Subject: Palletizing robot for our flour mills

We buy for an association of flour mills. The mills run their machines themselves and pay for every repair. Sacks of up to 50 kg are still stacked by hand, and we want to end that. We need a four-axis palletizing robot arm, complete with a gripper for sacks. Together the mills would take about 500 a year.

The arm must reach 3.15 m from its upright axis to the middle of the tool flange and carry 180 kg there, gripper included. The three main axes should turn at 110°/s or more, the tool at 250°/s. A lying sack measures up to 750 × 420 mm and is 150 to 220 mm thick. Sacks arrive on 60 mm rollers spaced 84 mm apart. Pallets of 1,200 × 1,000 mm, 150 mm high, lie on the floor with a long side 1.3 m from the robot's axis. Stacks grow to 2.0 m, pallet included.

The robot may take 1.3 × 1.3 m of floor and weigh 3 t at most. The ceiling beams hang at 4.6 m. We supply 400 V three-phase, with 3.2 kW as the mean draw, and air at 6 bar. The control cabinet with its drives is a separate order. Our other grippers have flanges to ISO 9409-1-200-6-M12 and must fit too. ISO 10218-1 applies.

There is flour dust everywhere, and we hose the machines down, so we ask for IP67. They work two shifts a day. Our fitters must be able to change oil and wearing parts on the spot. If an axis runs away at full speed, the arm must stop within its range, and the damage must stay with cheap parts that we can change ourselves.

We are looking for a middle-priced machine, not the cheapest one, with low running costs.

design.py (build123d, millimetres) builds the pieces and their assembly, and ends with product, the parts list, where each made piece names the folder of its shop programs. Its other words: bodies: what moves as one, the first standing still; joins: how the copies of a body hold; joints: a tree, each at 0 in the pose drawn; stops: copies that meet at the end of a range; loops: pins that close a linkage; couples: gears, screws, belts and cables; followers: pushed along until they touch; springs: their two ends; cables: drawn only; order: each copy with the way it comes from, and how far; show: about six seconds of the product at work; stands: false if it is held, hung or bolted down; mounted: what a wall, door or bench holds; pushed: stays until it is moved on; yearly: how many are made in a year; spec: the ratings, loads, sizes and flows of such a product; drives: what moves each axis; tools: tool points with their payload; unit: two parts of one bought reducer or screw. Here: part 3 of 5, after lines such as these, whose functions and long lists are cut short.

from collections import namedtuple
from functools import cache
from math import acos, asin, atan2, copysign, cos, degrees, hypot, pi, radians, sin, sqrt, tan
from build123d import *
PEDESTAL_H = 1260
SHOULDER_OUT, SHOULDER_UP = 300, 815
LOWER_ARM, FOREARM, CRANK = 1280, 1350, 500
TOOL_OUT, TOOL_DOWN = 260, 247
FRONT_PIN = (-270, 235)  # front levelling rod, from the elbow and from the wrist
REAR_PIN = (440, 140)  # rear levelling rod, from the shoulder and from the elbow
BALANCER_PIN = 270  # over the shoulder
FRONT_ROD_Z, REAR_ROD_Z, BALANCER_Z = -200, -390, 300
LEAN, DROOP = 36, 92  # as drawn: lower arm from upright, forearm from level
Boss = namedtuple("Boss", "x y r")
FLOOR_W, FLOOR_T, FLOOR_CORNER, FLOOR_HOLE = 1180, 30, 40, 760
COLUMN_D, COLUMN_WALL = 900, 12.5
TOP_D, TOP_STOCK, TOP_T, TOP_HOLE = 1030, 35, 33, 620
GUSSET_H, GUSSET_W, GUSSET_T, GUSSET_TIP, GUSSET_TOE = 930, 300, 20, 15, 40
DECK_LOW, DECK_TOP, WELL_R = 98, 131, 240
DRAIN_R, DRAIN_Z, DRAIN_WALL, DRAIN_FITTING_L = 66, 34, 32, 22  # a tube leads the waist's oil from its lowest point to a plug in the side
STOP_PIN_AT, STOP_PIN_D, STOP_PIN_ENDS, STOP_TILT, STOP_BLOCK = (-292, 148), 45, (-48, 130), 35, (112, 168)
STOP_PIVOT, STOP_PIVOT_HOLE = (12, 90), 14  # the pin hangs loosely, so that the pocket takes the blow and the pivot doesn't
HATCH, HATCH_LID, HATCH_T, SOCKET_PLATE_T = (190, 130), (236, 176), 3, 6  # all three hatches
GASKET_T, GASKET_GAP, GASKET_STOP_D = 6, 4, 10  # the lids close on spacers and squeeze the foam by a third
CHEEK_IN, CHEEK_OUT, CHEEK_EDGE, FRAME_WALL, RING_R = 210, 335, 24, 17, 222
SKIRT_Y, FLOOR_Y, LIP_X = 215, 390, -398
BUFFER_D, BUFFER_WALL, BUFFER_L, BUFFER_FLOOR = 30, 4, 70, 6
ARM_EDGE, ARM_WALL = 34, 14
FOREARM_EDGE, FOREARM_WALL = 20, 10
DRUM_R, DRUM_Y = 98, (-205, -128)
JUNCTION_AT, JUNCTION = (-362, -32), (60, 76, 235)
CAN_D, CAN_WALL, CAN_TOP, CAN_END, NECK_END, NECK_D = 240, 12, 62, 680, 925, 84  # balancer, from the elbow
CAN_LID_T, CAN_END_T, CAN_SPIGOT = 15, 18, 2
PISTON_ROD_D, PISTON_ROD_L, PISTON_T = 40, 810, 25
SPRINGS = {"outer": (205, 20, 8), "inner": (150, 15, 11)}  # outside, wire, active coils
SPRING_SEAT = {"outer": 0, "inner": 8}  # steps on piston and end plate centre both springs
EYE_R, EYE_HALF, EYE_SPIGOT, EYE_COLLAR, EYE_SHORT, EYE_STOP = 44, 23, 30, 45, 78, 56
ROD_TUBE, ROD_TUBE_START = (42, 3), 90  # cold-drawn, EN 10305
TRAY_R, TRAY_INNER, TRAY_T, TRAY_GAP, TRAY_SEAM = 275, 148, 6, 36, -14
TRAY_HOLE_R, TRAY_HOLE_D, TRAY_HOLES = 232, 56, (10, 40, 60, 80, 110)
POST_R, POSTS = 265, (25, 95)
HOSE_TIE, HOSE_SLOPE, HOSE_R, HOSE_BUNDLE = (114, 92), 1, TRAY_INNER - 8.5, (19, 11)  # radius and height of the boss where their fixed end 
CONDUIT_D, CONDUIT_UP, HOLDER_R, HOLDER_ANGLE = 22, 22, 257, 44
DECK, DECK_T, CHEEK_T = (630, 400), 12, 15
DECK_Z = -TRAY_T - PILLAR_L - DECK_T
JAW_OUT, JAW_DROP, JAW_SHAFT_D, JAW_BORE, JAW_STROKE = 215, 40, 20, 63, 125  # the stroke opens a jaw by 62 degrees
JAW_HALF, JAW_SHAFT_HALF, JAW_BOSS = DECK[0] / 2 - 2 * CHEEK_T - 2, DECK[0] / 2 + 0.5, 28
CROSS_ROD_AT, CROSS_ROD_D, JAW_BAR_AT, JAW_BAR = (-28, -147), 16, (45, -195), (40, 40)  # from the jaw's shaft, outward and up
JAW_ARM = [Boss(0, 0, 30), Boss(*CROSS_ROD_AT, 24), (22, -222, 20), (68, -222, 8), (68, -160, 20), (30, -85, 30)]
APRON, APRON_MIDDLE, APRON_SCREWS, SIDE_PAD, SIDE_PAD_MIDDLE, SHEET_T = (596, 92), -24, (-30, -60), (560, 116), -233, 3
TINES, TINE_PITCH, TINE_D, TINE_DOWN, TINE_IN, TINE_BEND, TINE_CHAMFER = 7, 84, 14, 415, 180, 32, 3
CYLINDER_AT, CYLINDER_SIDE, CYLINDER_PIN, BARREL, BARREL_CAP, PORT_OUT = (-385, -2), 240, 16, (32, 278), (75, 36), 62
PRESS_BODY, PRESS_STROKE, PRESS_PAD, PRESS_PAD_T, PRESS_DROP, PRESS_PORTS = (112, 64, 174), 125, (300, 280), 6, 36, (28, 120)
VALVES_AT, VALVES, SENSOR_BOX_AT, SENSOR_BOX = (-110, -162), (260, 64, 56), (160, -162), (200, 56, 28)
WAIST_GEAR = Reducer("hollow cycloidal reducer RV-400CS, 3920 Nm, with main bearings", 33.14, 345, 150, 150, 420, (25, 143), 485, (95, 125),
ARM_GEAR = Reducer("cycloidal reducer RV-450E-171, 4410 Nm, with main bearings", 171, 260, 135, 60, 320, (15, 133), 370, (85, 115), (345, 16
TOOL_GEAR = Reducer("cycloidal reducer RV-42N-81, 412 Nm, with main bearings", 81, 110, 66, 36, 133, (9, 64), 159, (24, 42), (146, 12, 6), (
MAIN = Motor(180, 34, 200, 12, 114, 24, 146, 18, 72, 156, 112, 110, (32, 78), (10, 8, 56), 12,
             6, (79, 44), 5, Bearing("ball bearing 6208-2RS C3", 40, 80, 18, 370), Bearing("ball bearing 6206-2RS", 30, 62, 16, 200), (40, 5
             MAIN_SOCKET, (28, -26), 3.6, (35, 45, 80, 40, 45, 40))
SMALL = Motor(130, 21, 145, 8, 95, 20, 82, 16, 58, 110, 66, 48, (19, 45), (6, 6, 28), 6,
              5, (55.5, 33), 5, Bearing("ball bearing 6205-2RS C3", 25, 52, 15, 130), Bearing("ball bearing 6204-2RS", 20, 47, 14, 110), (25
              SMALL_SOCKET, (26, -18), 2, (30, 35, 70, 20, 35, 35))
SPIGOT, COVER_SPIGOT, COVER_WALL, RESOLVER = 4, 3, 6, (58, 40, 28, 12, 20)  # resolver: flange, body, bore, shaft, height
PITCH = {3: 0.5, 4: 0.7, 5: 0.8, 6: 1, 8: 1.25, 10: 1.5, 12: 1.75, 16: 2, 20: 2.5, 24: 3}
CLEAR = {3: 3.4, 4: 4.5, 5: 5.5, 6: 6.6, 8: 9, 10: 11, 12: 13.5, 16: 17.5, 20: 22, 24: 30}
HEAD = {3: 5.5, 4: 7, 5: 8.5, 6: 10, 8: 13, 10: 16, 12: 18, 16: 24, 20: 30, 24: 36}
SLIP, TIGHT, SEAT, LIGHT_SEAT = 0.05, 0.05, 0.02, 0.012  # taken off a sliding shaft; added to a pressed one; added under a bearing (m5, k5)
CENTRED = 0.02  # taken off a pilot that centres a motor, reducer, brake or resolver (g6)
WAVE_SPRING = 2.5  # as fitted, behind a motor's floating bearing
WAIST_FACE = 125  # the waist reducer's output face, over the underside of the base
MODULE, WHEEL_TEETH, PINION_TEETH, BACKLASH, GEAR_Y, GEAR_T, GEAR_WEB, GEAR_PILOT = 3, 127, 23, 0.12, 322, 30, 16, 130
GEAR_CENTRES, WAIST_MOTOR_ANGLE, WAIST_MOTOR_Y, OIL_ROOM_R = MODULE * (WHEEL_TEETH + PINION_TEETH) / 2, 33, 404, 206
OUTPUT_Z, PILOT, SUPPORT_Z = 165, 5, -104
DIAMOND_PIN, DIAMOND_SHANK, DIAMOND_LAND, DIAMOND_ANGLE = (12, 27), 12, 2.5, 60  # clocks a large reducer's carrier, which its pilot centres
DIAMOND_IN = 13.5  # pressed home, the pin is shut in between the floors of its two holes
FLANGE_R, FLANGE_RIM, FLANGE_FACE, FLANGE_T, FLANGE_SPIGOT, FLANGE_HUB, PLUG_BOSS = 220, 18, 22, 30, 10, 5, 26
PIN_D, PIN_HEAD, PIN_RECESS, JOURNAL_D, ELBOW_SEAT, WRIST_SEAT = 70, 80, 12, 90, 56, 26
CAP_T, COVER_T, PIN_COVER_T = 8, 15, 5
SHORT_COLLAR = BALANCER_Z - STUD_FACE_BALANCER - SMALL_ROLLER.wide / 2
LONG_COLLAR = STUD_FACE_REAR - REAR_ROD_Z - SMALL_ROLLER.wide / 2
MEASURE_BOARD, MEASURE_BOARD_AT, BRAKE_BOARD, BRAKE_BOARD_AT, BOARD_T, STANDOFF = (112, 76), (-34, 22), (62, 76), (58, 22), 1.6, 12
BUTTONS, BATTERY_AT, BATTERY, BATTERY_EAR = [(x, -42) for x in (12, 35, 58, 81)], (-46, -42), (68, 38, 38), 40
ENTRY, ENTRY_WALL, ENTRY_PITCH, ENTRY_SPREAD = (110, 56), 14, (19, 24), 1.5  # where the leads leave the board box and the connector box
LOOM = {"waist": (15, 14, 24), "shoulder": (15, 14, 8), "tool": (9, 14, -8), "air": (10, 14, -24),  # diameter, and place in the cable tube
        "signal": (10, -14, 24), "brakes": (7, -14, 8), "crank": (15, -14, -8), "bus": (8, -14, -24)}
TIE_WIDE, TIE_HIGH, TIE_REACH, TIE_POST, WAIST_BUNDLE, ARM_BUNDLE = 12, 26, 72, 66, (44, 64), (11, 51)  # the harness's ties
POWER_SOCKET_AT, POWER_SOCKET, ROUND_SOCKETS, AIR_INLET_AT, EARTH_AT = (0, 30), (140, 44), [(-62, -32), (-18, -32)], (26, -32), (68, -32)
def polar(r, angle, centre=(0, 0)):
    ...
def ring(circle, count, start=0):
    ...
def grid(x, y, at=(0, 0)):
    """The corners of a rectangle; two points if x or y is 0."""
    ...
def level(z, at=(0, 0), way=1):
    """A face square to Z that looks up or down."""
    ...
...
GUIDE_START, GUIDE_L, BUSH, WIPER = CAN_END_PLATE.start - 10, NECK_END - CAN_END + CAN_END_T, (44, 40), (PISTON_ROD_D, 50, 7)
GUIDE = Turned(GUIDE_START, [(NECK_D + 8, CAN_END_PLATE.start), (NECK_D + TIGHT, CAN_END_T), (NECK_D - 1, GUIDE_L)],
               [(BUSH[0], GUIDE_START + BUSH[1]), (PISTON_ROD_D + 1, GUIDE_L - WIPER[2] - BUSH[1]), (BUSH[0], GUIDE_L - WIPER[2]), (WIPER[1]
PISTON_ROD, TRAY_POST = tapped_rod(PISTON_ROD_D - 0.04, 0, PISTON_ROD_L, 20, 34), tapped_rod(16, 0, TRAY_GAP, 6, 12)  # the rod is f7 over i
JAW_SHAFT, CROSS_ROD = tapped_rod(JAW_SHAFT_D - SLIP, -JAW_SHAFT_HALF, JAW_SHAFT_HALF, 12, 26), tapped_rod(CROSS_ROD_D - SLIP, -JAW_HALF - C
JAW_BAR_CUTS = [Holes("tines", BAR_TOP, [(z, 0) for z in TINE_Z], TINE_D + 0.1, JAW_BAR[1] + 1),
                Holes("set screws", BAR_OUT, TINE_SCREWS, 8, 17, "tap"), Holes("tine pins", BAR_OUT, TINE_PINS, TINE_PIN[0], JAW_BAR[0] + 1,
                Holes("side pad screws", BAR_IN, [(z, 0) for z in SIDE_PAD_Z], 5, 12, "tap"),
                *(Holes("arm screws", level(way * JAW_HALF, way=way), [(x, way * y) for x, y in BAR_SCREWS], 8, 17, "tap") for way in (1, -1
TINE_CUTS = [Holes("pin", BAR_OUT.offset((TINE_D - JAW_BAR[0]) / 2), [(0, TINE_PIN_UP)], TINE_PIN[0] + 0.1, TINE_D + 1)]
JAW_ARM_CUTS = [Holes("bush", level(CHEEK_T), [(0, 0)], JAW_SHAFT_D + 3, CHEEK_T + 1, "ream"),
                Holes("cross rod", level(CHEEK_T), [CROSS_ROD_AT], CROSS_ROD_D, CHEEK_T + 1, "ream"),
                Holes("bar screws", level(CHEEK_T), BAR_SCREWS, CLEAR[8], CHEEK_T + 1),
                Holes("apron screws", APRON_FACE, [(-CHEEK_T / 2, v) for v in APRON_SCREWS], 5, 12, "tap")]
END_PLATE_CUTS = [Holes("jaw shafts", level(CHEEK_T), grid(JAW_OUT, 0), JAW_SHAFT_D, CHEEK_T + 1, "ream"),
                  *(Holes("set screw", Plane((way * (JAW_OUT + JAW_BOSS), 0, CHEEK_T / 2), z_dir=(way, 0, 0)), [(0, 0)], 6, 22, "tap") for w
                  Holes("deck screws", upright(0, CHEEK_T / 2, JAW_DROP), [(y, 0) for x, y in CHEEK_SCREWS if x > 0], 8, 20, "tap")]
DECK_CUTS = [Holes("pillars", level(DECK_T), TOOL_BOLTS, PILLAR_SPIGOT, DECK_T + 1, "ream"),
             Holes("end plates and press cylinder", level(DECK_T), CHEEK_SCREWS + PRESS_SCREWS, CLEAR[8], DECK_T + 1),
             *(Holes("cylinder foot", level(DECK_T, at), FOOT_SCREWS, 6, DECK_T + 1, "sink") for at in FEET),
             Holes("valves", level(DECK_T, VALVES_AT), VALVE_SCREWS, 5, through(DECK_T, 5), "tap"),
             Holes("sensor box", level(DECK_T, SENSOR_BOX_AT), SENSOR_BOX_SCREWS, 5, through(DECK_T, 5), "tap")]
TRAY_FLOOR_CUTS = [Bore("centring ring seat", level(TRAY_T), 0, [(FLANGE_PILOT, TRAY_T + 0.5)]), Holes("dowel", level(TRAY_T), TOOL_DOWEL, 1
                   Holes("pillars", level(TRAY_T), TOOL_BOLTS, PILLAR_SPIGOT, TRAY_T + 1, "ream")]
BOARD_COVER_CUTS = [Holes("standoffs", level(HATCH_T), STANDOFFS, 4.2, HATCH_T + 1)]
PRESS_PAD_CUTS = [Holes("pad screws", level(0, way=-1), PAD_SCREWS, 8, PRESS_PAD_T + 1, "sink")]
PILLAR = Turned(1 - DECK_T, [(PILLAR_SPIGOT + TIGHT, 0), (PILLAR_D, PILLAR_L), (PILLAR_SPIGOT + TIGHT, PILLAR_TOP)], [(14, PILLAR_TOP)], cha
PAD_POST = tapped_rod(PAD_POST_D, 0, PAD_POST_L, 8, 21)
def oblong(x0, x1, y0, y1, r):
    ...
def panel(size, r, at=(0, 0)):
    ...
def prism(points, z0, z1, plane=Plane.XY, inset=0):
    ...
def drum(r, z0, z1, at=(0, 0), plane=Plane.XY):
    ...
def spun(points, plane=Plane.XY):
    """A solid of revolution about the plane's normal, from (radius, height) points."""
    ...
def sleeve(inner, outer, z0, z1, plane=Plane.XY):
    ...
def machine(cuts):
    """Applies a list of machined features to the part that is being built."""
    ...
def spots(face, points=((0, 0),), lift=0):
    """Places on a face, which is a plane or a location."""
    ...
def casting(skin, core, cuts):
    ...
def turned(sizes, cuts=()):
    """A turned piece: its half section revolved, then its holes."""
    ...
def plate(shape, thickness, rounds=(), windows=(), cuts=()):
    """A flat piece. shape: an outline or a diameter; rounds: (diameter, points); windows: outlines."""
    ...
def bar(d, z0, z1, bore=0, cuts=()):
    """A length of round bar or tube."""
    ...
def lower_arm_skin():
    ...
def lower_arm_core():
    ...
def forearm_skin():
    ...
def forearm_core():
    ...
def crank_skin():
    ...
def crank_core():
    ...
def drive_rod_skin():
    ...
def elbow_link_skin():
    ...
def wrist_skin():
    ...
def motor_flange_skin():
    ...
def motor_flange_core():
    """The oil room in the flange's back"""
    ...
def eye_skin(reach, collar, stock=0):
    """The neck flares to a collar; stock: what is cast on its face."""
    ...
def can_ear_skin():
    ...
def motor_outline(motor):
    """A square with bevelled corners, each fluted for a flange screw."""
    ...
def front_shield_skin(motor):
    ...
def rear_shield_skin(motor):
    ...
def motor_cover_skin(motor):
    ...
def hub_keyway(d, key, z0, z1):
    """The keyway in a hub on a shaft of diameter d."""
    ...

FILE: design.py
def make_motor_flange():
    with BuildPart() as flange:
        add(motor_flange_skin())
        machine(MOTOR_FLANGE_CUTS)
        add(motor_flange_core(), mode=Mode.SUBTRACT)
    return flange.part


def make_board_cover():
    return plate(panel(HATCH_LID, 10), HATCH_T, [(CLEAR[6], HATCH_SCREWS), (12.4, BUTTONS)], cuts=BOARD_COVER_CUTS)


def make_measurement_board():
    return plate(panel(MEASURE_BOARD, 2), BOARD_T, [(3.2, BOARD_SCREWS[0])])


def make_brake_board():
    return plate(panel(BRAKE_BOARD, 2), BOARD_T, [(3.2, BOARD_SCREWS[1])])


# ================================================================ motors
def make_motor_front_shield(motor=MAIN):
    return casting(front_shield_skin(motor), None, front_shield_cuts(motor))


def make_motor_rear_shield(motor=MAIN):
    return casting(rear_shield_skin(motor), None, rear_shield_cuts(motor))


def make_motor_cover(motor=MAIN):
    return casting(motor_cover_skin(motor), None, motor_cover_cuts(motor))


def motor_profile(motor):
    """A length of the housing's extrusion."""
    return plate(motor_outline(motor), motor.body, [(motor.stator - 4, [(0, 0)]), (motor.tie - PITCH[motor.tie], tie_points(motor))])


def make_motor_housing(motor=MAIN):
    with BuildPart() as housing:
        with Locations((0, 0, motor.front)):
            add(motor_profile(motor))
        machine(motor_housing_cuts(motor))
    return housing.part


def make_motor_shaft(motor=MAIN):
    return turned(motor_shaft(motor), keyways(motor))


def make_tool_motor_front_shield():
    return make_motor_front_shield(SMALL)


def make_tool_motor_rear_shield():
    return make_motor_rear_shield(SMALL)


def make_tool_motor_cover():
    return make_motor_cover(SMALL)


def make_tool_motor_housing():
    return make_motor_housing(SMALL)


def make_tool_motor_shaft():
    return make_motor_shaft(SMALL)


# ================================================================ arms and linkage
def make_lower_arm():
    return casting(lower_arm_skin(), lower_arm_core(), LOWER_ARM_CUTS)


def make_forearm():
    return casting(forearm_skin(), forearm_core(), FOREARM_CUTS)


def make_crank():
    with BuildPart() as crank:
        add(crank_skin())
        machine(CRANK_CUTS)
        add(crank_core(), mode=Mode.SUBTRACT)
    return crank.part


def make_drive_rod():
    return casting(drive_rod_skin(), None, DRIVE_ROD_CUTS)


def make_elbow_link():
    return casting(elbow_link_skin(), None, ELBOW_LINK_CUTS)


def make_wrist_housing():
    return casting(wrist_skin(), None, WRIST_CUTS)


def make_rod_pin():
    return turned(fork_pin(*ROD_FORK))


def make_rod_sleeve():
    return turned(fork_sleeve(*ROD_FORK))


def make_wrist_pin():
    return turned(fork_pin(*WRIST_FORK))


def make_wrist_sleeve():
    return turned(fork_sleeve(*WRIST_FORK))


def make_left_journal():
    return turned(LEFT_JOURNAL)


def make_right_journal():
    return turned(RIGHT_JOURNAL)


def make_link_spacer():
    return turned(LINK_SPACER)


def make_elbow_spacer():
    return turned(ELBOW_SPACER)


def make_wrist_spacer():
    return turned(WRIST_SPACER)


def make_left_cap():
    return turned(LEFT_CAP, COVER_CUTS)


def make_right_cap():
    return turned(RIGHT_CAP)


def make_end_cap():
    return turned(END_CAP)


def make_rod_cover():
    return turned(ROD_COVER, COVER_CUTS)


def make_short_stud():
    return turned(stud(SHORT_COLLAR))


def make_long_stud():
    return turned(stud(LONG_COLLAR))


def make_rod_eye():
    return casting(eye_skin(ROD_TUBE_START, EYE_COLLAR), None, ROD_EYE_CUTS)


def make_front_rod():
    return bar(ROD_TUBE[0], ROD_TUBE_START, FOREARM - ROD_TUBE_START, ROD_TUBE[0] - 2 * ROD_TUBE[1])


def make_rear_rod():
    return bar(ROD_TUBE[0], ROD_TUBE_START, LOWER_ARM - ROD_TUBE_START, ROD_TUBE[0] - 2 * ROD_TUBE[1])


def make_turning_disc():
    return turned(TURNING_DISC, TURNING_DISC_CUTS)


# ================================================================ balancer
def make_can_tube():
    return bar(CAN_D, CAN_TOP + CAN_LID_T, CAN_END - CAN_END_T, CAN_D - 2 * CAN_WALL, CAN_TUBE_CUTS)


def make_can_lid():
    return plate(CAN_D, CAN_LID_T)


def make_can_ear():
    return casting(can_ear_skin(), None, CAN_EAR_CUTS)


def make_can_end():
    return turned(CAN_END_PLATE, CAN_END_CUTS)


def make_guide_tube():
    return turned(GUIDE)


def make_piston():
    return turned(PISTON)


def make_piston_rod():
    return turned(PISTON_ROD)


def make_balancer_eye():
    return casting(eye_skin(EYE_SHORT, EYE_STOP), None, BALANCER_EYE_CUTS)


def balancer_length(lean):
    return sqrt(LOWER_ARM ** 2 + BALANCER_PIN ** 2 - 2 * LOWER_ARM * BALANCER_PIN * cos(radians(lean)))


def spring_span(which="outer"):
    """From the elbow to a spring's seat on the piston, and to the can's end plate."""
    return balancer_length(LEAN) - EYE_SHORT - PISTON_ROD_L + PISTON.inside[0][1] + SPRING_SEAT[which], CAN_END - CAN_END_T - CAN_SPIGOT - SPRING_SEAT[which]


def coil(which):
    """The ring that the coils fill"""
    (outer, wire, _), (top, bottom) = SPRINGS[which], spring_span(which)
    return bar(outer, 0, bottom - top, outer - 2 * wire)


def make_outer_spring():
    return coil("outer")


def make_inner_spring():
    return coil("inner")


# ================================================================ gripper
def make_tray_floor():
    return plate(2 * TRAY_R, TRAY_T, [(CLEAR[6], TRAY_POSTS + spots(HOLDER, HOLDER_SCREWS))], cuts=TRAY_FLOOR_CUTS)


def make_tray_segment():
    with BuildPart() as segment:
        with BuildSketch():
            Circle(TRAY_R)
            Circle(TRAY_INNER, mode=Mode.SUBTRACT)
            Polygon((0, 0), *(polar(2 * TRAY_R, angle) for angle in (0.3, 60, 119.7)), align=None, mode=Mode.INTERSECT)
            with Locations(*(polar(TRAY_HOLE_R, angle) for angle in TRAY_HOLES)):
                Circle(TRAY_HOLE_D / 2, mode=Mode.SUBTRACT)
            with Locations(*(polar(POST_R, angle) for angle in POSTS)):
                Circle(CLEAR[6] / 2, mode=Mode.SUBTRACT)
        extrude(amount=TRAY_T)
    return segment.part


def make_tray_post():
    return turned(TRAY_POST)


def make_centring_ring():
    return turned(CENTRING_RING)


def make_pillar():
    return turned(PILLAR)


def make_deck():
    windows = [panel((104, 26), 12), *(panel((130, 90), 20, (way * 205, way * 40)) for way in (-1, 1))]
    return plate(panel(DECK, 6), DECK_T, windows=windows, cuts=DECK_CUTS)


def make_end_plate():
    half = [(JAW_OUT - 70, -20, 80), Boss(JAW_OUT, 0, JAW_BOSS), (JAW_OUT - 12, JAW_DROP, 10)]
    return plate([*half, *(type(p)(-p[0], *p[1:]) if isinstance(p, Boss) else (-p[0], *p[1:]) for p in half[::-1])], CHEEK_T,
                 windows=[panel((110, 26), 12, (x, 10)) for x in (-80, 80)], cuts=END_PLATE_CUTS)


def make_jaw_shaft():
    return turned(JAW_SHAFT)


def make_jaw_arm():
    return plate(JAW_ARM, CHEEK_T, cuts=JAW_ARM_CUTS)


def make_jaw_bar():
    with BuildPart() as jaw_bar:
        with Locations(JAW_BAR_AT):
            Box(*JAW_BAR, 2 * JAW_HALF)
        machine(JAW_BAR_CUTS)
    return jaw_bar.part


def make_cross_rod():
    return turned(CROSS_ROD)


def make_apron():
    return plate(panel(APRON, 6, (0, APRON_MIDDLE)), SHEET_T, [(CLEAR[5], APRON_HOLES)])


def make_side_pad():
    return plate(panel(SIDE_PAD, 15, (0, SIDE_PAD_MIDDLE - JAW_BAR_AT[1])), SHEET_T, [(CLEAR[5], [(z, 0) for z in SIDE_PAD_Z])])


def make_tine():
    with BuildPart() as tine:
        with BuildLine() as path:
            FilletPolyline(TINE_TOP, (TINE_TOP[0], -TINE_DOWN), (-TINE_IN, -TINE_DOWN), radius=TINE_BEND)
        with BuildSketch(upright(TINE_TOP[0], y=TINE_TOP[1])):
            Circle(TINE_D / 2)
        sweep(path=path.line)
        chamfer([edge for face in tine.faces().filter_by(GeomType.PLANE) for edge in face.edges()], TINE_CHAMFER)
        machine(TINE_CUTS)
    return tine.part


def make_pad_post():
    return turned(PAD_POST)


def make_press_pad():
    return plate(panel(PRESS_PAD, 40), PRESS_PAD_T, [(40, TOOL_BOLTS)], cuts=PRESS_PAD_CUTS)


# ================================================================ bought: screws, pins, seals, bearings
def hexagon(across, z0, z1):
    return Solid.extrude(Face(Wire.make_polygon([(*p, z0) for p in ring(across / cos(pi / 6), 6)])), (0, 0, z1 - z0))


def shank(d, long):
    tip = min(0.6, 0.12 * d)
    return [(0, -long), (d / 2 - tip, -long), (d / 2, tip - long)]


def socket_screw(points, across, floor):
    with BuildPart() as screw:
        add(spun(points))
        add(hexagon(across, floor, 40), mode=Mode.SUBTRACT)
    return screw.part


def make_cap_screw(d, long):
    return socket_screw([*shank(d, long), (d / 2, 0), (HEAD[d] / 2, 0), (HEAD[d] / 2, 0.9 * d), (0.44 * HEAD[d], d), (0, d)], 0.82 * d, 0.45 * d)


def make_sunk_screw(d, long):
    return socket_screw([*shank(d, long), (d / 2, -0.62 * d), (1.12 * d, 0), (0, 0)], 0.62 * d, -0.44 * d)


def make_set_screw(d, long):
    return socket_screw([*shank(d, long), (d / 2, 0), (0, 0)], d / 2, -0.49 * d)


def make_oil_plug():
    """Its taper thread seals; drawn straight"""
    return socket_screw([*shank(12, 8), (6, 1.4), (5.4, 2), (0, 2)], 6, -3)


def make_leak_plug():
    return socket_screw([*shank(6, 7), (3, 0), (4.5, 0), (4.5, 3), (0, 3)], 3, 0.5)


def make_drain_fitting():
    with BuildPart() as fitting:
        add(spun([*shank(12, 9), (6, 2), (8, 2), (8, DRAIN_FITTING_L), (0, DRAIN_FITTING_L)]))
        add(hexagon(17, 2, 9))
        add(drum(4, -9, DRAIN_FITTING_L), mode=Mode.SUBTRACT)
    return fitting.part


def make_nut(d, across, high):
    with BuildPart() as nut:
        add(hexagon(across, 0, high))
        bevel = across * 0.062
        add(spun([(d / 2, 0), (across / 2, 0), (0.58 * across, bevel), (0.58 * across, high - bevel), (across / 2, high), (d / 2, high)]), mode=Mode.INTERSECT)
    return nut.part


def make_washer(bore, d, thick):
    return bar(d, 0, thick, bore)


def make_threaded_rod(d, long):
    with BuildPart() as rod:
        add(spun([*shank(d, long), (d / 2, 0), (0, 0)]))
    return rod.part


def make_standoff():
    """Its head is really pressed flush, and clinches in the sheet"""
    return turned(Turned(-0.4, [(5.5, 0), (4.2, STANDOFF)], [(0, STANDOFF - 6), (3, STANDOFF)], chamfer=0.1))


def make_gasket_stop():
    return bar(GASKET_STOP_D, -GASKET_GAP, 0, 6.4)


def make_anchor():
    """What stands over the floor of a bonded anchor, with its washer and nut."""
    with BuildPart() as anchor:
        add(drum(12, -FLOOR_T, 36))
        add(drum(28, 0, 5))
        add(hexagon(36, 5, 26))
    return anchor.part


def make_dowel(d, long):
    return turned(Turned(0, [(d, long)], chamfer=d / 10))

def make_diamond_pin():
    """Pressed in with its two lands square to the line to the pilot, which is X; along that line its head is relieved."""
    (d, long), slope = DIAMOND_PIN, tan(radians(DIAMOND_ANGLE / 2))
    tip = (sqrt((d - CENTRED) ** 2 - DIAMOND_LAND ** 2) + DIAMOND_LAND / slope) / 2
    with BuildPart() as pin:
        add(turned(Turned(0, [(d + SEAT, DIAMOND_SHANK), (d - CENTRED, long)])))
        with BuildSketch(Plane.XY.offset(DIAMOND_SHANK)):
            Circle(d)
            Polygon((tip * slope, 0), (0, tip), (-tip * slope, 0), (0, -tip), align=None, mode=Mode.SUBTRACT)
        extrude(amount=long - DIAMOND_SHANK, mode=Mode.SUBTRACT)
    return pin.part


def make_key(wide, high, long):
    return plate([Boss(way * (long - wide) / 2, 0, wide / 2) for way in (-1, 1)], high)


def make_o_ring(bore, cord):
    with BuildPart() as o_ring:
        Torus((bore + cord) / 2, cord / 2)
    return o_ring.part


def make_lip_seal(d, outer, wide):
    with BuildPart() as seal:
        add(spun([(d / 2, 0), (outer / 2, 0), (outer / 2, wide), (outer / 2 - 1.5, wide), (outer / 2 - 1.5, 2), (d / 2 + 2, 2), (d / 2 + 2, wide - 1), (d / 2, wide - 1)]))
    return seal.part


def make_pin_cover():
    return turned(Turned(0, [(PIN_HEAD, PIN_COVER_T)], [(PIN_HEAD - 4, PIN_COVER_T - 1.5), (0, PIN_COVER_T)], chamfer=0.5))


def raceway(bearing, play=0):
    """(radius, height) over the inner ring and its row of rolling elements."""
    ring_r, row_r = ((bearing.d + share * (bearing.outer - bearing.d)) / 2 + play for share in (0.42, 0.68))
    low, high = 0.2 * bearing.wide - play, 0.8 * bearing.wide + play
    return [(ring_r, low), (row_r, low), (row_r, high), (ring_r, high)]


def make_inner_ring(bearing):
    race = raceway(bearing)
    with BuildPart() as inner:
        add(spun([(bearing.d / 2, 0), (race[0][0], 0), *race, (race[0][0], bearing.wide), (bearing.d / 2, bearing.wide)]))
    return inner.part


def make_outer_ring(bearing):
    """With its shields, which stand back from the rings' faces."""
    race, land, wide = raceway(bearing, 0.02), (bearing.d + 0.72 * (bearing.outer - bearing.d)) / 2, bearing.wide
    with BuildPart() as outer:
        add(spun([(race[0][0], 1), (land, 1), (land, 0), (bearing.outer / 2, 0), (bearing.outer / 2, wide), (land, wide), (land, wide - 1), (race[0][0], wide - 1), *race[::-1]]))
    return outer.part


def make_wave_spring(bearing):
    """The ring that its waves fill"""
    return bar(bearing.outer - 1, 0, WAVE_SPRING, bearing.outer - 7.5)


def make_flanged_bush():
    with BuildPart() as bush:
        add(sleeve(JAW_SHAFT_D + 0.02, JAW_SHAFT_D + 3, -CHEEK_T, 0))
        add(sleeve(JAW_SHAFT_D + 0.02, JAW_SHAFT_D + 10, 0, 1.5))
    return bush.part


def make_guide_bush():
    return bar(BUSH[0], 0, BUSH[1], PISTON_ROD_D + 0.08)


# ================================================================ bought: reducers and motor parts
def case_ring(gear):
    """Height, bore and cord of the O-ring round a reducer's case."""
    cord = 2 if gear is TOOL_GEAR else 4
    return gear.flange_z[0] - 12 if gear is ARM_GEAR else gear.flange_z[1] + 9, gear.body - 1.5 * cord, cord


def make_reducer_case(gear):
    z, bore, cord = case_ring(gear)
    with BuildPart() as case:
        add(sleeve(gear.out + 0.1, gear.body - CENTRED, *gear.body_z))
        add(sleeve(gear.body - 10, gear.flange, *gear.flange_z))
        add(sleeve(bore, gear.body, z - 0.7 * cord, z + 0.7 * cord), mode=Mode.SUBTRACT)
        for row in main_bearings(gear):
            add(drum(gear.out / 2 + 6.05, row - 6.03, row + 6.03), mode=Mode.SUBTRACT)
        machine([Holes("case screws", level(gear.flange_z[1]), case_screws(gear), CLEAR[gear.ring[2]], gear.flange_z[1] - gear.flange_z[0])])
    return case.part


def main_bearings(gear):
    """Heights of the two rows of angular-contact balls between case and carrier."""
    return gear.body_z[0] + 0.17 * gear.long, gear.body_z[1] - 0.17 * gear.long


def make_reducer_carrier(gear):
    thread = gear.out_ring[2]
    with BuildPart() as carrier:
        add(drum((gear.out - CENTRED) / 2, 0, gear.long))
        for row in main_bearings(gear):
            add(drum(gear.out / 2 + 6, row - 6, row + 6))
        add(drum(gear.hollow / 2, 0, gear.long), mode=Mode.SUBTRACT)
        if gear is WAIST_GEAR:  # the race of the input gear's bearing
            add(drum(gear.hollow / 2 + 6.05, gear.long - 26.03, gear.long - 13.97), mode=Mode.SUBTRACT)
        for at in output_screws(gear):  # the arms' carriers are bolted through
            add(drum(CLEAR[thread] / 2, 0, gear.long, at) if gear is ARM_GEAR else drum(thread / 2, 0, 2.2 * thread, at), mode=Mode.SUBTRACT)
        add(drum((dowel_d(gear) + SLIP) / 2, 0, 14, output_dowel(gear)[0]), mode=Mode.SUBTRACT)
    return carrier.part


def make_waist_input():
    """The reducer's hollow input gear on its own bearing; the centre gear is screwed to it."""
    face = GEAR_Y - WAIST_FACE
    with BuildPart() as hub:
        add(sleeve(112, WAIST_GEAR.hollow - 0.1, WAIST_GEAR.long - 40, face))
        add(sleeve(112, WAIST_GEAR.hollow + 12, WAIST_GEAR.long - 26, WAIST_GEAR.long - 14))
        add(sleeve(112, 186, WAIST_GEAR.long + 2, face))
        add(sleeve(112, GEAR_PILOT - CENTRED, face, face + 10))
        for at in GEAR_SCREWS:
            add(drum(5, face - 24, face, at), mode=Mode.SUBTRACT)
    return hub.part


def input_web(motor):
    """Where the screw that holds an input gear on its motor bears."""
    return -motor.stub[1] - 2 - motor.end_screw


def make_input_gear(gear, motor, long):
    with BuildPart() as pinion:
        add(drum(gear.hollow / 2 - 1, -long, -SPIGOT))
        add(drum(motor.stub[0] / 2 + 0.01, -motor.stub[1] - 2, 0), mode=Mode.SUBTRACT)
        add(hub_keyway(motor.stub[0], motor.key, -motor.stub[1] - 2, 0), mode=Mode.SUBTRACT)
        add(drum(CLEAR[motor.end_screw] / 2, -long, 0), mode=Mode.SUBTRACT)
        add(drum(HEAD[motor.end_screw] / 2 + 2, -long, input_web(motor)), mode=Mode.SUBTRACT)
        add(sleeve(motor.front_bearing.d + 2, gear.hollow, -SPIGOT - 2, 0), mode=Mode.SUBTRACT)
    return pinion.part


def make_stator(motor):
    start, heads = stack_start(motor), (motor.body - motor.stack) / 2 - SPIGOT - 3
    with BuildPart() as stator:
        add(sleeve(motor.bore + 8, motor.stator - 10, start - heads, start + motor.stack + heads))
        fillet(stator.edges().filter_by(GeomType.CIRCLE), 3)
        add(sleeve(motor.bore, motor.stator, start, start + motor.stack))
    return stator.part


def make_rotor(motor):
    return bar(motor.bore - 1.6, stack_start(motor), stack_start(motor) + motor.stack, motor.front_bearing.d + 3)


def make_brake(motor):
    """Coil, springs, armature and back plate. A spigot centres it in the rear shield, and a rim on its back centres the resolver."""
    (d, high), z = motor.brake, motor_levels(motor)[2]
    with BuildPart() as brake:
        add(sleeve(motor.rear_bearing.d + 9, d, z, z + high))
        add(sleeve(motor.rear_bearing.d + 9, motor.rear_bearing.outer - 8 - CENTRED, z - BRAKE_SPIGOT, z))
        add(sleeve(RESOLVER[0] + CENTRED, RESOLVER[0] + 3, z + high, z + high + BRAKE_SPIGOT))
        add(drum(d / 2 - 10, z + 4.8, z + 11.2), mode=Mode.SUBTRACT)
        for at in brake_points(motor):
            add(drum(CLEAR[motor.small] / 2, z, z + high, at), mode=Mode.SUBTRACT)
        for at in RESOLVER_SCREWS:
            add(drum(1.5, z + high - 8, z + high, at), mode=Mode.SUBTRACT)
    return brake.part


def make_brake_disc(motor):
    (d, high), z, shaft = motor.brake, motor_levels(motor)[2], motor.rear_bearing.d - 5
    with BuildPart() as disc:
        add(sleeve(shaft, shaft + 12, z + 1, z + high - 1))
        add(sleeve(shaft, d - 22, z + 5, z + 11))
        add(hub_keyway(shaft, motor.brake_key, z, z + high), mode=Mode.SUBTRACT)
    return disc.part


def make_resolver_stator():
    flange, body, bore, _, high = RESOLVER
    with BuildPart() as stator:
        add(sleeve(bore, flange, 0, 3))
        add(sleeve(bore, body, 0, high))
        for at in RESOLVER_SCREWS:
            add(drum(CLEAR[3] / 2, 0, 3, at), mode=Mode.SUBTRACT)
    return stator.part


def make_resolver_rotor():
    return bar(RESOLVER[2] - 0.6, 2, RESOLVER[4] - 2, RESOLVER[3])


# ================================================================ bought: electrics and pneumatics
def make_socket(socket):
    """A keyed round socket with its plug on."""
    r, long = socket.d / 2, socket.long
    with BuildPart() as body:
        add(spun([*shank(socket.thread, SOCKET_THREAD), (socket.thread / 2, 0), (r - 2, 0), (r - 2, 0.3 * long), (r, 0.3 * long), (r, 0.6 * long),
                  (r - 2, 0.6 * long), (r - 2, long - 8), (0.62 * r, long), (0, long)]))
        add(hexagon(max(socket.d - 2, socket.thread + 4), 0, 5))
    return body.part


def make_air_inlet():
    with BuildPart() as inlet:
        add(spun([(4, -20), (7, -20), (7, -SOCKET_THREAD), (8, -SOCKET_THREAD), (8, 22), (4, 22)]))
        add(hexagon(22, 0, 7))
        add(drum(4, -20, 22), mode=Mode.SUBTRACT)
    return inlet.part


def make_power_socket():
    with BuildPart() as socket:
        add(prism(panel(POWER_SOCKET, 3), 0, 4))
        add(prism(panel((118, 42), 4), 4, 29))
        add(prism(panel((108, 34), 3), -18, 0))
        add(prism(panel((110, 35), 3), 16, 29), mode=Mode.SUBTRACT)
        for x, y in POWER_SOCKET_SCREWS:
            add(drum(CLEAR[4] / 2, 0, 4, (x, y - POWER_SOCKET_AT[1])), mode=Mode.SUBTRACT)
    return socket.part


def make_button():
    """It lies 6 deep in its guard, where only a fingertip presses it."""
    with BuildPart() as button:
        add(spun([*shank(12, 14), (6, 0), (10.5, 0), (10.5, 11), (9, 11), (8.5, 3), (5, 3), (4.5, 5), (0, 5)]))
        add(sleeve(12, 12 + 2 * GROOVE_WIDE * BUTTON_RING[1], 0, GROOVE_DEEP * BUTTON_RING[1]), mode=Mode.SUBTRACT)
        with Locations((0, -2, -16.5), (0, 2, -16.5)):
            Box(2.8, 0.6, 5)
    return button.part


def make_battery():
    """A D cell in a case with two ears."""
    with BuildPart() as battery:
        add(prism(panel(BATTERY[:2], 6), 0, BATTERY[2]))
        add(prism(panel((2 * BATTERY_EAR + 9, 14), 4), 0, 2))
        for at in grid(BATTERY_EAR, 0):
            add(drum(CLEAR[3] / 2, 0, 2, at), mode=Mode.SUBTRACT)
    return battery.part


def entry_hole(slot, row):
    return ENTRY_PITCH[0] * (slot - 2), ENTRY_PITCH[1] * row / 2


def make_cable_entry(holes):
    """holes: (diameter, place)."""
    with BuildPart() as entry:
        add(prism(panel(ENTRY, 12), -ENTRY_WALL, 0, inset=-1.5))
        add(prism(panel(ENTRY, 12), -ENTRY_WALL - 2, -ENTRY_WALL, inset=-3))  # a lip behind the wall
        add(prism(panel(ENTRY, 12), 0, 4, inset=-6))
        add([drum(d / 2, -ENTRY_WALL - 2, 4, at) for d, at in holes], mode=Mode.SUBTRACT)
    return entry.part


def make_board_entry():
    return make_cable_entry([(d, entry_hole(slot, row)) for row, sizes in ((1, (7, 7, 7, 7, 7)), (-1, (5, 5, 5, 10, 5))) for slot, d in enumerate(sizes)])


def make_base_entry():
    return make_cable_entry([(d, (-ENTRY_SPREAD * y, -x)) for d, x, y in LOOM.values()])


def make_junction_box():
    deep, wide, high = JUNCTION
    with BuildPart() as box:
        add(prism(panel((deep, wide), 4), 0, high))
        fillet(box.edges().group_by(Axis.Z)[-1], 3)
        for at in JUNCTION_SCREWS:
            add(drum(3, 0, 12, at), mode=Mode.SUBTRACT)
        for up in JUNCTION_GLANDS:
            add(drum(9, 0, wide / 2 + 12, plane=upright(z=up)))
    return box.part


def make_conduit_holder():
    with BuildPart() as holder:
        add(prism(panel((28, 34), 3), 0, TRAY_GAP - 0.5))
        add(drum(CONDUIT_D / 2, -20, 20, plane=upright(z=CONDUIT_UP)), mode=Mode.SUBTRACT)
        for at in HOLDER_SCREWS:
            add(drum(3, 0, 10, at), mode=Mode.SUBTRACT)
    return holder.part


def make_waist_cable_tie():
    """A broad tie on a stand-off mount, whose screw lies along the bundle."""
    with BuildPart() as tie:
        add(prism(panel(WAIST_BUNDLE, 9), TIE_HIGH - TIE_WIDE, TIE_HIGH, inset=-2))
        add(prism(oblong(-TIE_REACH, 0, -6, 6, 1), TIE_HIGH - TIE_WIDE, TIE_HIGH))
        add(drum(8, 0, TIE_HIGH, (-TIE_REACH, 0)))
        add([prism(panel(WAIST_BUNDLE, 9), 0, TIE_HIGH), drum(CLEAR[6] / 2, 0, TIE_HIGH, (-TIE_REACH, 0))], mode=Mode.SUBTRACT)
    return tie.part


def make_arm_cable_tie():
    """A broad tie on a post, which a screw from outside draws to the link's wall."""
    band = panel(ARM_BUNDLE, 5, (0, TIE_POST))
    with BuildPart() as tie:
        add(prism(band, -TIE_WIDE / 2, TIE_WIDE / 2, Plane.YZ, -2))
        add(drum(9, 0, TIE_POST - ARM_BUNDLE[1] / 2 - 0.5))
        add([prism(band, -TIE_WIDE, TIE_WIDE, Plane.YZ), drum(4, 0, 16)], mode=Mode.SUBTRACT)
    return tie.part


def make_hose_tie():
    """A clamp on a post with a stud. It holds the air tube and the bus cable in the slot between disc and tray."""
    band = panel(HOSE_BUNDLE, 5, (0, HOSE_R - HOSE_TIE[0]))
    with BuildPart() as tie:
        add(prism(band, -15, 15, Plane.YZ, -2))
        add(spun([*shank(6, 10), (3, 0), (0, 0)]))
        add(hexagon(13, 0, HOSE_R - HOSE_TIE[0] - HOSE_BUNDLE[1] / 2 - 0.5))
        add(prism(band, -20, 20, Plane.YZ), mode=Mode.SUBTRACT)
    return tie.part


def make_valves():
    long, wide, high = VALVES
    with BuildPart() as valves:
        add(prism(panel((long, wide), 3), 0, 8))
        add(prism(panel((long - 34, wide - 2), 3), 8, high / 2))
        with Locations((0, 0, 0.75 * high)), GridLocations(27, 0, 8, 1):
            Box(22, wide - 8, high / 2)
        for at in VALVE_SCREWS:
            add(drum(CLEAR[5] / 2, 0, 8, at), mode=Mode.SUBTRACT)
    return valves.part


def make_sensor_box():
    long, wide, high = SENSOR_BOX
    with BuildPart() as box:
        add(prism(panel((long, wide), 6), 0, 8))
        add(prism(panel((long - 34, wide - 2), 6), 8, high))
        for at in SENSOR_PORTS:
            add(drum(7, high, high + 24, at))
        for at in SENSOR_BOX_SCREWS:
            add(drum(CLEAR[5] / 2, 0, 8, at), mode=Mode.SUBTRACT)
    return box.part


def make_cylinder_foot():
    """A clevis foot with its pin."""
    high = JAW_DROP - CYLINDER_AT[1]
    with BuildPart() as foot:
        add(prism([Boss(0, 0, 16), (18, high - 5, 1), (-18, high - 5, 1)], -35, 35))
        add(prism(oblong(-30, 30, -30, high - 12, 1), -20.2, 20.2), mode=Mode.SUBTRACT)
        add(prism(panel((48, 75), 4), high - 12, high, upright()))
        add(drum(CYLINDER_PIN / 2, -37, 37))
        for at in FOOT_THREADS:
            add(drum(3, high - 11, high, at, upright()), mode=Mode.SUBTRACT)
    return foot.part


def make_jaw_cylinder():
    """With a throttle valve on each port, and the end lock under its rear cap."""
    square, cap = BARREL_CAP
    with BuildPart() as barrel:
        add(prism([Boss(0, 0, 16), (BARREL[0] + 2, -18, 1), (BARREL[0] + 2, 18, 1)], -20, 20))
        add(prism(panel((square - 4,) * 2, 12), *BARREL, Plane.YZ))
        for x in PORTS:
            add(prism(panel((square,) * 2, 6), x - cap / 2, x + cap / 2, Plane.YZ))
            add(drum(9, -20, -PORT_OUT, (x, 0)))
        add(drum(14, -20, -square / 2 - 16, plane=upright(PORTS[0])))
        add(drum(CYLINDER_PIN / 2 + 0.04, -25, 25), mode=Mode.SUBTRACT)
        add(drum(JAW_BORE / 2, BARREL[0] + cap, BARREL[1] - cap, plane=Plane.YZ), mode=Mode.SUBTRACT)
        add(drum(10.04, BARREL[1] - cap - 1, BARREL[1], plane=Plane.YZ), mode=Mode.SUBTRACT)
    return barrel.part


def cylinder_reach():
    """From a jaw cylinder's foot to the cross rod, with the jaw shut."""
    return CROSS_ROD_AT[0] - CYLINDER_AT[0], CROSS_ROD_AT[1] - CYLINDER_AT[1]


def make_jaw_ram():
    """Piston, rod and rod eye."""
    reach = hypot(*cylinder_reach())
    with BuildPart() as ram:
        add(drum(JAW_BORE / 2 - 0.04, BARREL[0] + BARREL_CAP[1], BARREL[1] - BARREL_CAP[1] - JAW_STROKE, plane=Plane.YZ))
        add(drum(10, BARREL[0] + 40, reach - 12, plane=Plane.YZ))
        add(drum(13, reach - 64, reach - 26, plane=Plane.YZ))
        add(drum(21, -10.5, 10.5, (reach, 0)))
        add(drum(CROSS_ROD_D / 2 + 0.01, -20, 20, (reach, 0)), mode=Mode.SUBTRACT)
    return ram.part


def make_press_cylinder():
    with BuildPart() as body:
        add(prism(panel(PRESS_BODY[:2], 4), 0, PRESS_BODY[2]))
        add(drum(16, 20, 40 + PRESS_STROKE), mode=Mode.SUBTRACT)
        add(drum(8.04, 0, 21), mode=Mode.SUBTRACT)
        for at in grid(39, 0):
            add(drum(8.04, 0, PRESS_BODY[2], at), mode=Mode.SUBTRACT)
        for at in PRESS_SCREWS:
            add(drum(4, 0, 18, at), mode=Mode.SUBTRACT)
        for up in PRESS_PORTS:
            add(drum(6, 25, PRESS_BODY[1] / 2 + 14, plane=upright(28, up, way=-1)))
    return body.part


def make_press_ram():
    with BuildPart() as ram:
        add(prism(panel((100, 22), 10), -PRESS_DROP, 12 - PRESS_DROP))
        for at in [(0, 0), *grid(39, 0)]:
            add(drum(8, 12 - PRESS_DROP, 30 + PRESS_STROKE, at))
        add(drum(15.96, 20 + PRESS_STROKE, 40 + PRESS_STROKE))
        for at in PAD_SCREWS:
            add(drum(4, -PRESS_DROP, 12 - PRESS_DROP, at), mode=Mode.SUBTRACT)
    return ram.part


# ================================================================ where the links stand
def side(at, angle=0):
    """A link's side view, set on the pin at (y, z) and turned about it."""
    return Plane((0, *at), x_dir=(0, *polar(1, angle)), z_dir=(1, 0, 0)).location


def plus(a, b):
    return a[0] + b[0], a[1] + b[1]


def on(link, face, points=((0, 0),), lift=0):
    """Places on one of a link's faces."""
    return [link * place for place in spots(face, points, lift)]


def point(place, *local):
    return [round(v, 3) for v in (place * Pos(*(local or (0, 0, 0)))).position]


def heading(place, local=(0, 0, 1)):
    return [round(v, 6) for v in (place * Pos(Vector(local).normalized())).position - place.position]


AT_SHOULDER = (-SHOULDER_OUT, PEDESTAL_H + SHOULDER_UP)
AT_ELBOW, AT_CRANK_PIN = polar(LOWER_ARM, 90 + LEAN, AT_SHOULDER), polar(CRANK, DROOP, AT_SHOULDER)
AT_WRIST, AT_BALANCER_PIN = polar(FOREARM, 180 + DROOP, AT_ELBOW), plus(AT_SHOULDER, (0, BALANCER_PIN))
ON_BASE, ON_FRAME, ON_SHOULDER = Pos(0, 0, PEDESTAL_H), side((0, PEDESTAL_H)), side(AT_SHOULDER)
ON_ARM, ON_CRANK, ON_DRIVE_ROD = side(AT_SHOULDER, 90 + LEAN), side(AT_SHOULDER, DROOP), side(AT_CRANK_PIN, 90 + LEAN)
ON_FOREARM, ON_LINK, ON_WRIST = side(AT_ELBOW, 180 + DROOP), side(AT_ELBOW), side(AT_WRIST)
ON_FRONT_ROD = side(plus(AT_ELBOW, FRONT_PIN), 180 + DROOP) * Pos(0, 0, FRONT_ROD_Z)
ON_REAR_ROD = side(plus(AT_SHOULDER, REAR_PIN), 90 + LEAN) * Pos(0, 0, REAR_ROD_Z)
ON_EAR = side(AT_ELBOW, degrees(atan2(AT_BALANCER_PIN[1] - AT_ELBOW[1], AT_BALANCER_PIN[0] - AT_ELBOW[0]))) * Pos(0, 0, BALANCER_Z)
ON_CAN, ON_EYE = ON_EAR * Plane.YZ.location, ON_EAR * Pos(balancer_length(LEAN), 0) * Rot(0, 0, 180)
ON_TOOL = Pos(0, AT_WRIST[0] - TOOL_OUT, AT_WRIST[1] - TOOL_DOWN)
ON_DECK = ON_TOOL * Pos(0, 0, DECK_Z + DECK_T)
ON_JUNCTION = ON_WRIST * upright(*JUNCTION_AT, DRUM_Y[1]).location
ON_JAW = {name: ON_TOOL * Rot(0, 0, turn) * Plane((0, -JAW_OUT, DECK_Z - JAW_DROP), x_dir=(0, -1, 0), z_dir=(-1, 0, 0)).location for name, turn in (("front", 0), ("rear", 180))}
ON_FOOT = {name: jaw * Pos(*CYLINDER_AT, CYLINDER_SIDE) for name, jaw in ON_JAW.items()}
ON_CYLINDER = {name: foot * Rot(0, 0, degrees(atan2(*cylinder_reach()[::-1]))) for name, foot in ON_FOOT.items()}
ON_MOTOR = {"waist": ON_FRAME * upright(*WAIST_MOTOR_AT, WAIST_MOTOR_Y).location, "shoulder": ON_SHOULDER * Pos(0, 0, CHEEK_OUT + FLANGE_T),
            "crank": ON_SHOULDER * Rot(0, 180, 0) * Pos(0, 0, CHEEK_OUT + FLANGE_T), "tool": ON_WRIST * upright(-TOOL_OUT, y=DRUM_Y[1]).location}
ON_SOCKET_PLATE, ON_BASE_LID = (ON_BASE * hatch.offset(GASKET_GAP).location for hatch in (SOCKET_HATCH, BASE_HATCH))
ON_BOARD_COVER = ON_FRAME * BOARD_HATCH.offset(GASKET_GAP).location
UP, DOWN, FLIP = (0, 0, 1), (0, 0, -1), Rot(180, 0, 0)
ON_BASE_ENTRY, ON_WAIST_TIE = ON_BASE * BASE_ENTRY.location, ON_FRAME * FRAME_TIE.location
ON_STOP_PIN = ON_BASE * Pos(STOP_PIN_AT[0], 0, STOP_PIN_AT[1]) * Rot(STOP_TILT, 0, 0)
ON_ARM_TIE = {"lower arm": ON_ARM * ARM_TIE.offset(-ARM_WALL).location * FLIP, "forearm": ON_FOREARM * FOREARM_TIE.offset(-FOREARM_WALL).location * FLIP}

# ================================================================ order of assembly
PLACES, BODIES, JOINS = {}, {"base": []}, []
STUD_CARRIERS = {"frame": "Frame-1", "elbow link": "Elbow link-1", "wrist": "Wrist housing-1"}


class Stage:
    """Pieces in the order in which they go together. A way is where a piece comes from, in its own coordinates."""

    def __init__(self, name=None, travel=400):
        self.name, self.travel, self.steps, self.groups = name, travel, [], []

    @staticmethod
    def copy(piece, body, place):
        PLACES.setdefault(piece, []).append(place)
        BODIES.setdefault(body, []).append(f"{piece}-{len(PLACES[piece])}")
        return BODIES[body][-1]

    def step(self, names, way):
        self.steps.append({"put": names, "from": way, "travel": self.travel} if self.steps else {"put": names})

    def put(self, piece, body, places, way=UP, **joins):
        """Copies that come from one side; press=, weld= and the like name what each is joined to."""
        places = places if isinstance(places, list) else [places]
        names = [self.copy(piece, body, place) for place in places]
        self.step(names, heading(places[0], way))
        JOINS.extend([name, other, kind] for kind, others in joins.items() for other in others for name in names)
        return names

    def unit(self, parts, way=UP):
        """The parts (piece, body, place) of one bought unit."""
        names = [self.copy(*part) for part in parts]
        self.step(names, heading(parts[0][2], way))
        return names

    def bearing(self, piece, place, inner, outer, way=UP, shaft=(), housing=()):
        """Pressed on its shaft or into its housing; inner and outer are the bodies that carry the rings."""
        rings = self.unit([(piece + " inner ring", inner, place), (piece + " outer ring", outer, place)], way)
        JOINS.extend([name, seat, "press"] for name, seats in zip(rings, (shaft, housing)) for seat in seats)
        return rings

    def screws(self, d, long, body, places, locked=()):
        """locked: the piece in which thread locker holds them."""
        return self.put(f"Screw M{d}x{long}", body, places, glue=locked)

    def steer(self, piece, body, place, link, *moves):
        """A piece that goes round a corner; its moves lead outward, in the link's coordinates."""
        self.steps.append({"put": [self.copy(piece, body, place)], "path": [point(Location((0, 0, 0), link.orientation), *move) for move in moves]})

    def take(self, stage, way):
        self.groups += [*stage.groups, {"group": stage.name, "steps": stage.steps}]
        self.step(["@" + stage.name], way)


def ring_place(face, o_ring):
    return face * Pos(0, 0, -o_ring[1] * GROOVE_DEEP / 2)


def build_motor(axis, body, motor=MAIN, turn=0):
    """A servo motor with brake and resolver; its shaft is the body of the axis's rotor."""
    at, kind, rotor = ON_MOTOR[axis], "Motor" if motor is MAIN else "Tool motor", axis + " rotor"
    turning, (shield, cover, brake, resolver, top) = at * Rot(0, 0, turn), motor_levels(motor)
    keys = [turning * seat.plane.offset(-seat.deep).location for seat in keyways(motor)]
    front_seat = motor.front + SPIGOT - motor.front_bearing.wide

    spindle = Stage(rotor)
    shaft = spindle.put(kind + " shaft", rotor, turning)
    spindle.put(kind + " rotor", rotor, turning, press=shaft)
    front = spindle.bearing(kind + " front bearing", at * Pos(0, 0, front_seat), rotor, body, DOWN, shaft)
    spindle.bearing(kind + " rear bearing", at * Pos(0, 0, shield - SPIGOT), rotor, body, UP, shaft)
    wound = Stage(axis + " stator")
    wound.put(kind + " stator", body, at, DOWN, glue=wound.put(kind + " housing", body, at))  # heat-cured epoxy for 180 C

    stage = Stage(axis + " motor")  # shields, housing and cover close on flange sealant, which isn't drawn
    end_shield = stage.put(kind + " front shield", body, at, press=front[1:])
    stage.put(kind + " shaft seal", body, at * Pos(0, 0, front_seat - 2) * FLIP, DOWN, press=end_shield)
    stage.take(spindle, heading(at))
    stage.take(wound, heading(at))
    stage.put(kind + " front screw", body, [place * FLIP for place in on(at, level(0), tie_points(motor))])
    stage.put(kind + " wave spring", body, at * Pos(0, 0, shield - SPIGOT + motor.rear_bearing.wide))
    stage.put(kind + " rear shield", body, at)
    stage.screws(motor.tie, motor.screws[0], body, on(at, level(cover), tie_points(motor)))
    stage.put(kind + " brake key", rotor, keys[1], press=shaft)
    stage.unit([(kind + " brake", body, at), (kind + " brake disc", rotor, turning)])
    stage.screws(motor.small, motor.screws[1], body, on(at, level(resolver), brake_points(motor)))
    sensor = stage.unit([("Resolver stator", body, at * Pos(0, 0, resolver)), ("Resolver rotor", rotor, at * Pos(0, 0, resolver))])
    JOINS.append([sensor[1], *shaft, "glue"])  # retaining compound; its angle to the magnets is measured on the test bench and stored
    stage.screws(3, 8, body, on(at, level(resolver + 3), RESOLVER_SCREWS))
    stage.put(kind + " cover", body, at)
    stage.put(kind + " cover screw", body, on(at, level(top), cover_points(motor)))
    for socket, seat in zip((kind + " power socket", "Round socket"), socket_seats(motor)):
        stage.put(socket, body, on(at, seat))
    stage.put("Leak plug", body, on(at, leak_port(motor), lift=0.12))
    stage.put(kind + " O-ring", body, ring_place(at * FLIP, MAIN_RING if motor is MAIN else SMALL_RING))
    stage.put(kind + " key", rotor, keys[0], press=shaft)
    if axis == "waist":
        stage.put("Pinion", rotor, turning, DOWN)
        stage.put("End cap", rotor, on(turning, level(PINION_END, way=-1)))
        stage.screws(12, 40, rotor, on(turning, level(PINION_END, way=-1), lift=CAP_T), shaft)
    else:
        stage.put("Arm reducer input gear" if motor is MAIN else "Tool reducer input gear", rotor, turning, DOWN)
        stage.screws(motor.end_screw, motor.screws[3], rotor, on(turning, level(input_web(motor), way=-1)), shaft)
    return stage


def mount_motor(stage, axis, body, motor=MAIN, turn=0):
    at = ON_MOTOR[axis]
    stage.take(build_motor(axis, body, motor, turn), heading(at))
    stage.screws(motor.screw, motor.screws[4], body, on(at, level(motor.front), motor_screws(motor)))


def build_pedestal():
    stage = Stage(travel=1000)
    floor = stage.put("Floor plate", "base", Pos())
    column = stage.put("Column", "base", Pos(), weld=floor)
    gusset = Pos(COLUMN_D / 2, GUSSET_T / 2, FLOOR_T) * Plane.XZ.location
    stage.put("Gusset", "base", [Rot(0, 0, quarter) * gusset for quarter in QUARTERS], (0, 1, 0), weld=floor + column)
    stage.put("Top plate", "base", ON_BASE * Pos(0, 0, -TOP_T), weld=column)
    stage.put("Anchor", "base", spots(level(FLOOR_T), ANCHORS))
    stage.put("Base dowel", "base", on(ON_BASE, level(-20), BASE_DOWELS), press=["Top plate-1"])
    return stage

def build_waist():
    """Built from below: the reducer into the frame, then the base onto the reducer."""
    face, wheel = ON_BASE * Pos(0, 0, WAIST_FACE), ON_BASE * Rot(0, 0, WAIST_MOTOR_ANGLE)
    gear = Stage("waist reducer")
    gear.unit([("Waist reducer case", "frame", face), ("Waist reducer carrier", "base", face), ("Waist reducer input", "centre gear", wheel * Pos(0, 0, WAIST_FACE))])
    gear.put("Waist reducer O-ring", "frame", face * Pos(0, 0, case_ring(WAIST_GEAR)[0]))
    gear.put("Centre gear", "centre gear", wheel * Pos(0, 0, GEAR_Y))
    gear.screws(10, 35, "centre gear", on(wheel, level(GEAR_Y + GEAR_WEB), GEAR_SCREWS))
    foot = Stage("foot")
    base = foot.put("Base", "base", ON_BASE)
    foot.put("Stop pin", "stop pin", ON_STOP_PIN)
    foot.steer("Stop pivot", "base", ON_BASE * STOP_PIVOT_SEAT.offset(-STOP_PIVOT[1]).location, ON_BASE, (140, 0, 0), (0, 0, 300))
    JOINS.append(["Stop pivot-1", *base, "press"])
    foot.put("Drain fitting", "base", on(ON_BASE, DRAIN_ENDS[0]))
    foot.steer("Drain fitting", "base", ON_BASE * DRAIN_ENDS[1].location, ON_BASE, (0, 60, 0), (0, 0, -300))
    foot.put("Oil plug", "base", on(ON_BASE, DRAIN_PLUG))
    foot.put("Diamond pin", "base", on(face, level(-DIAMOND_IN), output_dowel(WAIST_GEAR)), press=base)
    foot.put("Base O-ring", "base", ring_place(face, BASE_RING))
    foot.put("Cable tube", "base", ON_BASE, DOWN, press=base)

    stage = Stage("waist", 800)
    frame = stage.put("Frame", "frame", ON_FRAME)
    stage.take(gear, DOWN)
    stage.screws(12, 50, "frame", on(face, level(WAIST_GEAR.flange_z[0], way=-1), case_screws(WAIST_GEAR)))
    stage.take(foot, DOWN)
    stage.screws(16, 55, "base", on(ON_BASE, level(DECK_LOW, way=-1), output_screws(WAIST_GEAR)))
    stage.put("Cable tube seal", "frame", on(ON_BASE, level(FLOOR_Y, way=-1)), DOWN, press=frame)
    stage.put("Oil plug", "frame", on(ON_FRAME, upright(y=FLOOR_Y), FRAME_PLUGS))
    mount_motor(stage, "waist", "frame", turn=WAIST_MOTOR_ANGLE - 90)
    return stage


def fit_arm_tie(stage, body, link, face, screw, *moves):
    stage.steer("Arm cable tie", body, ON_ARM_TIE[body], link, *moves)
    stage.screws(8, screw, body, on(link, face))


def fit_shoulder(stage):
    """Lower arm and crank go between the cheeks together; the drives close in from both sides."""
    pair = Stage("lower arm and crank")
    arm = pair.put("Lower arm", "lower arm", ON_ARM)
    pair.put("Diamond pin", "lower arm", on(ON_ARM, level(OUTPUT_Z), output_dowel(ARM_GEAR), -DIAMOND_IN), press=arm)
    fit_arm_tie(pair, "lower arm", ON_ARM, ARM_TIE, 25, (0, 70, 66), (800, 0, 0))
    lever = Stage("crank")
    crank = lever.put("Crank", "crank", ON_CRANK)
    lever.put("Diamond pin", "crank", on(ON_CRANK, level(-OUTPUT_Z, way=-1), output_dowel(ARM_GEAR), -DIAMOND_IN), press=crank)
    lever.bearing("Support bearing", ON_ARM * Pos(0, 0, SUPPORT_Z), "crank", "lower arm", UP, crank)
    pair.take(lever, heading(ON_CRANK, DOWN))
    for seat in BUFFER_SEATS:
        stage.put("Buffer", "frame", on(ON_FRAME, seat))
        stage.screws(6, 20, "frame", on(ON_FRAME, seat, lift=BUFFER_FLOOR))
    stage.take(pair, heading(ON_ARM, (1, 0, 0)))
    for axis, body, link, way in (("shoulder", "lower arm", ON_ARM, 1), ("crank", "crank", ON_CRANK, -1)):
        case, carrier = (at * level(way * OUTPUT_Z, way=way).location for at in (ON_SHOULDER, link))
        flange = ON_MOTOR[axis] * Pos(0, 0, -FLANGE_T)
        gear = Stage(axis + " reducer")
        gear.unit([("Arm reducer case", "frame", case), ("Arm reducer carrier", body, carrier)])
        gear.put("Arm reducer O-ring", "frame", case * Pos(0, 0, case_ring(ARM_GEAR)[0]), DOWN)
        stage.put("Hub O-ring", body, ring_place(carrier, HUB_RING))
        stage.take(gear, heading(case))
        stage.screws(12, 50, "frame", on(case, level(ARM_GEAR.flange_z[1]), case_screws(ARM_GEAR)))
        stage.screws(16, 160, body, on(carrier, level(ARM_GEAR.long), output_screws(ARM_GEAR)))
        stage.put("Flange O-ring", "frame", ring_place(flange * FLIP, FLANGE_RING), DOWN)
        stage.put("Motor flange", "frame", flange)
        stage.screws(10, 35, "frame", on(flange, level(FLANGE_RIM), FLANGE_SCREWS))
        stage.put("Oil plug", "frame", on(flange, level(PLUG_BOSS), FLANGE_PLUGS))
        mount_motor(stage, axis, "frame")


def fit_fork_pin(stage, kind, body, at, fork, ear, rings):
    """The screw clamps sleeve and inner rings against the pin's shoulder; a cover closes each ear."""
    pin = stage.put(kind + " pin", body, at, press=ear + rings)
    stage.put(kind + " sleeve", body, at, DOWN)
    stage.screws(16, 45, body, on(at, level(fork_sleeve(*fork).inside[0][1], way=-1)), pin)
    for way in (1, -1):
        stage.put("Pin cover", body, on(at, level(way * (fork[2] - PIN_COVER_T), way=way)), press=ear)
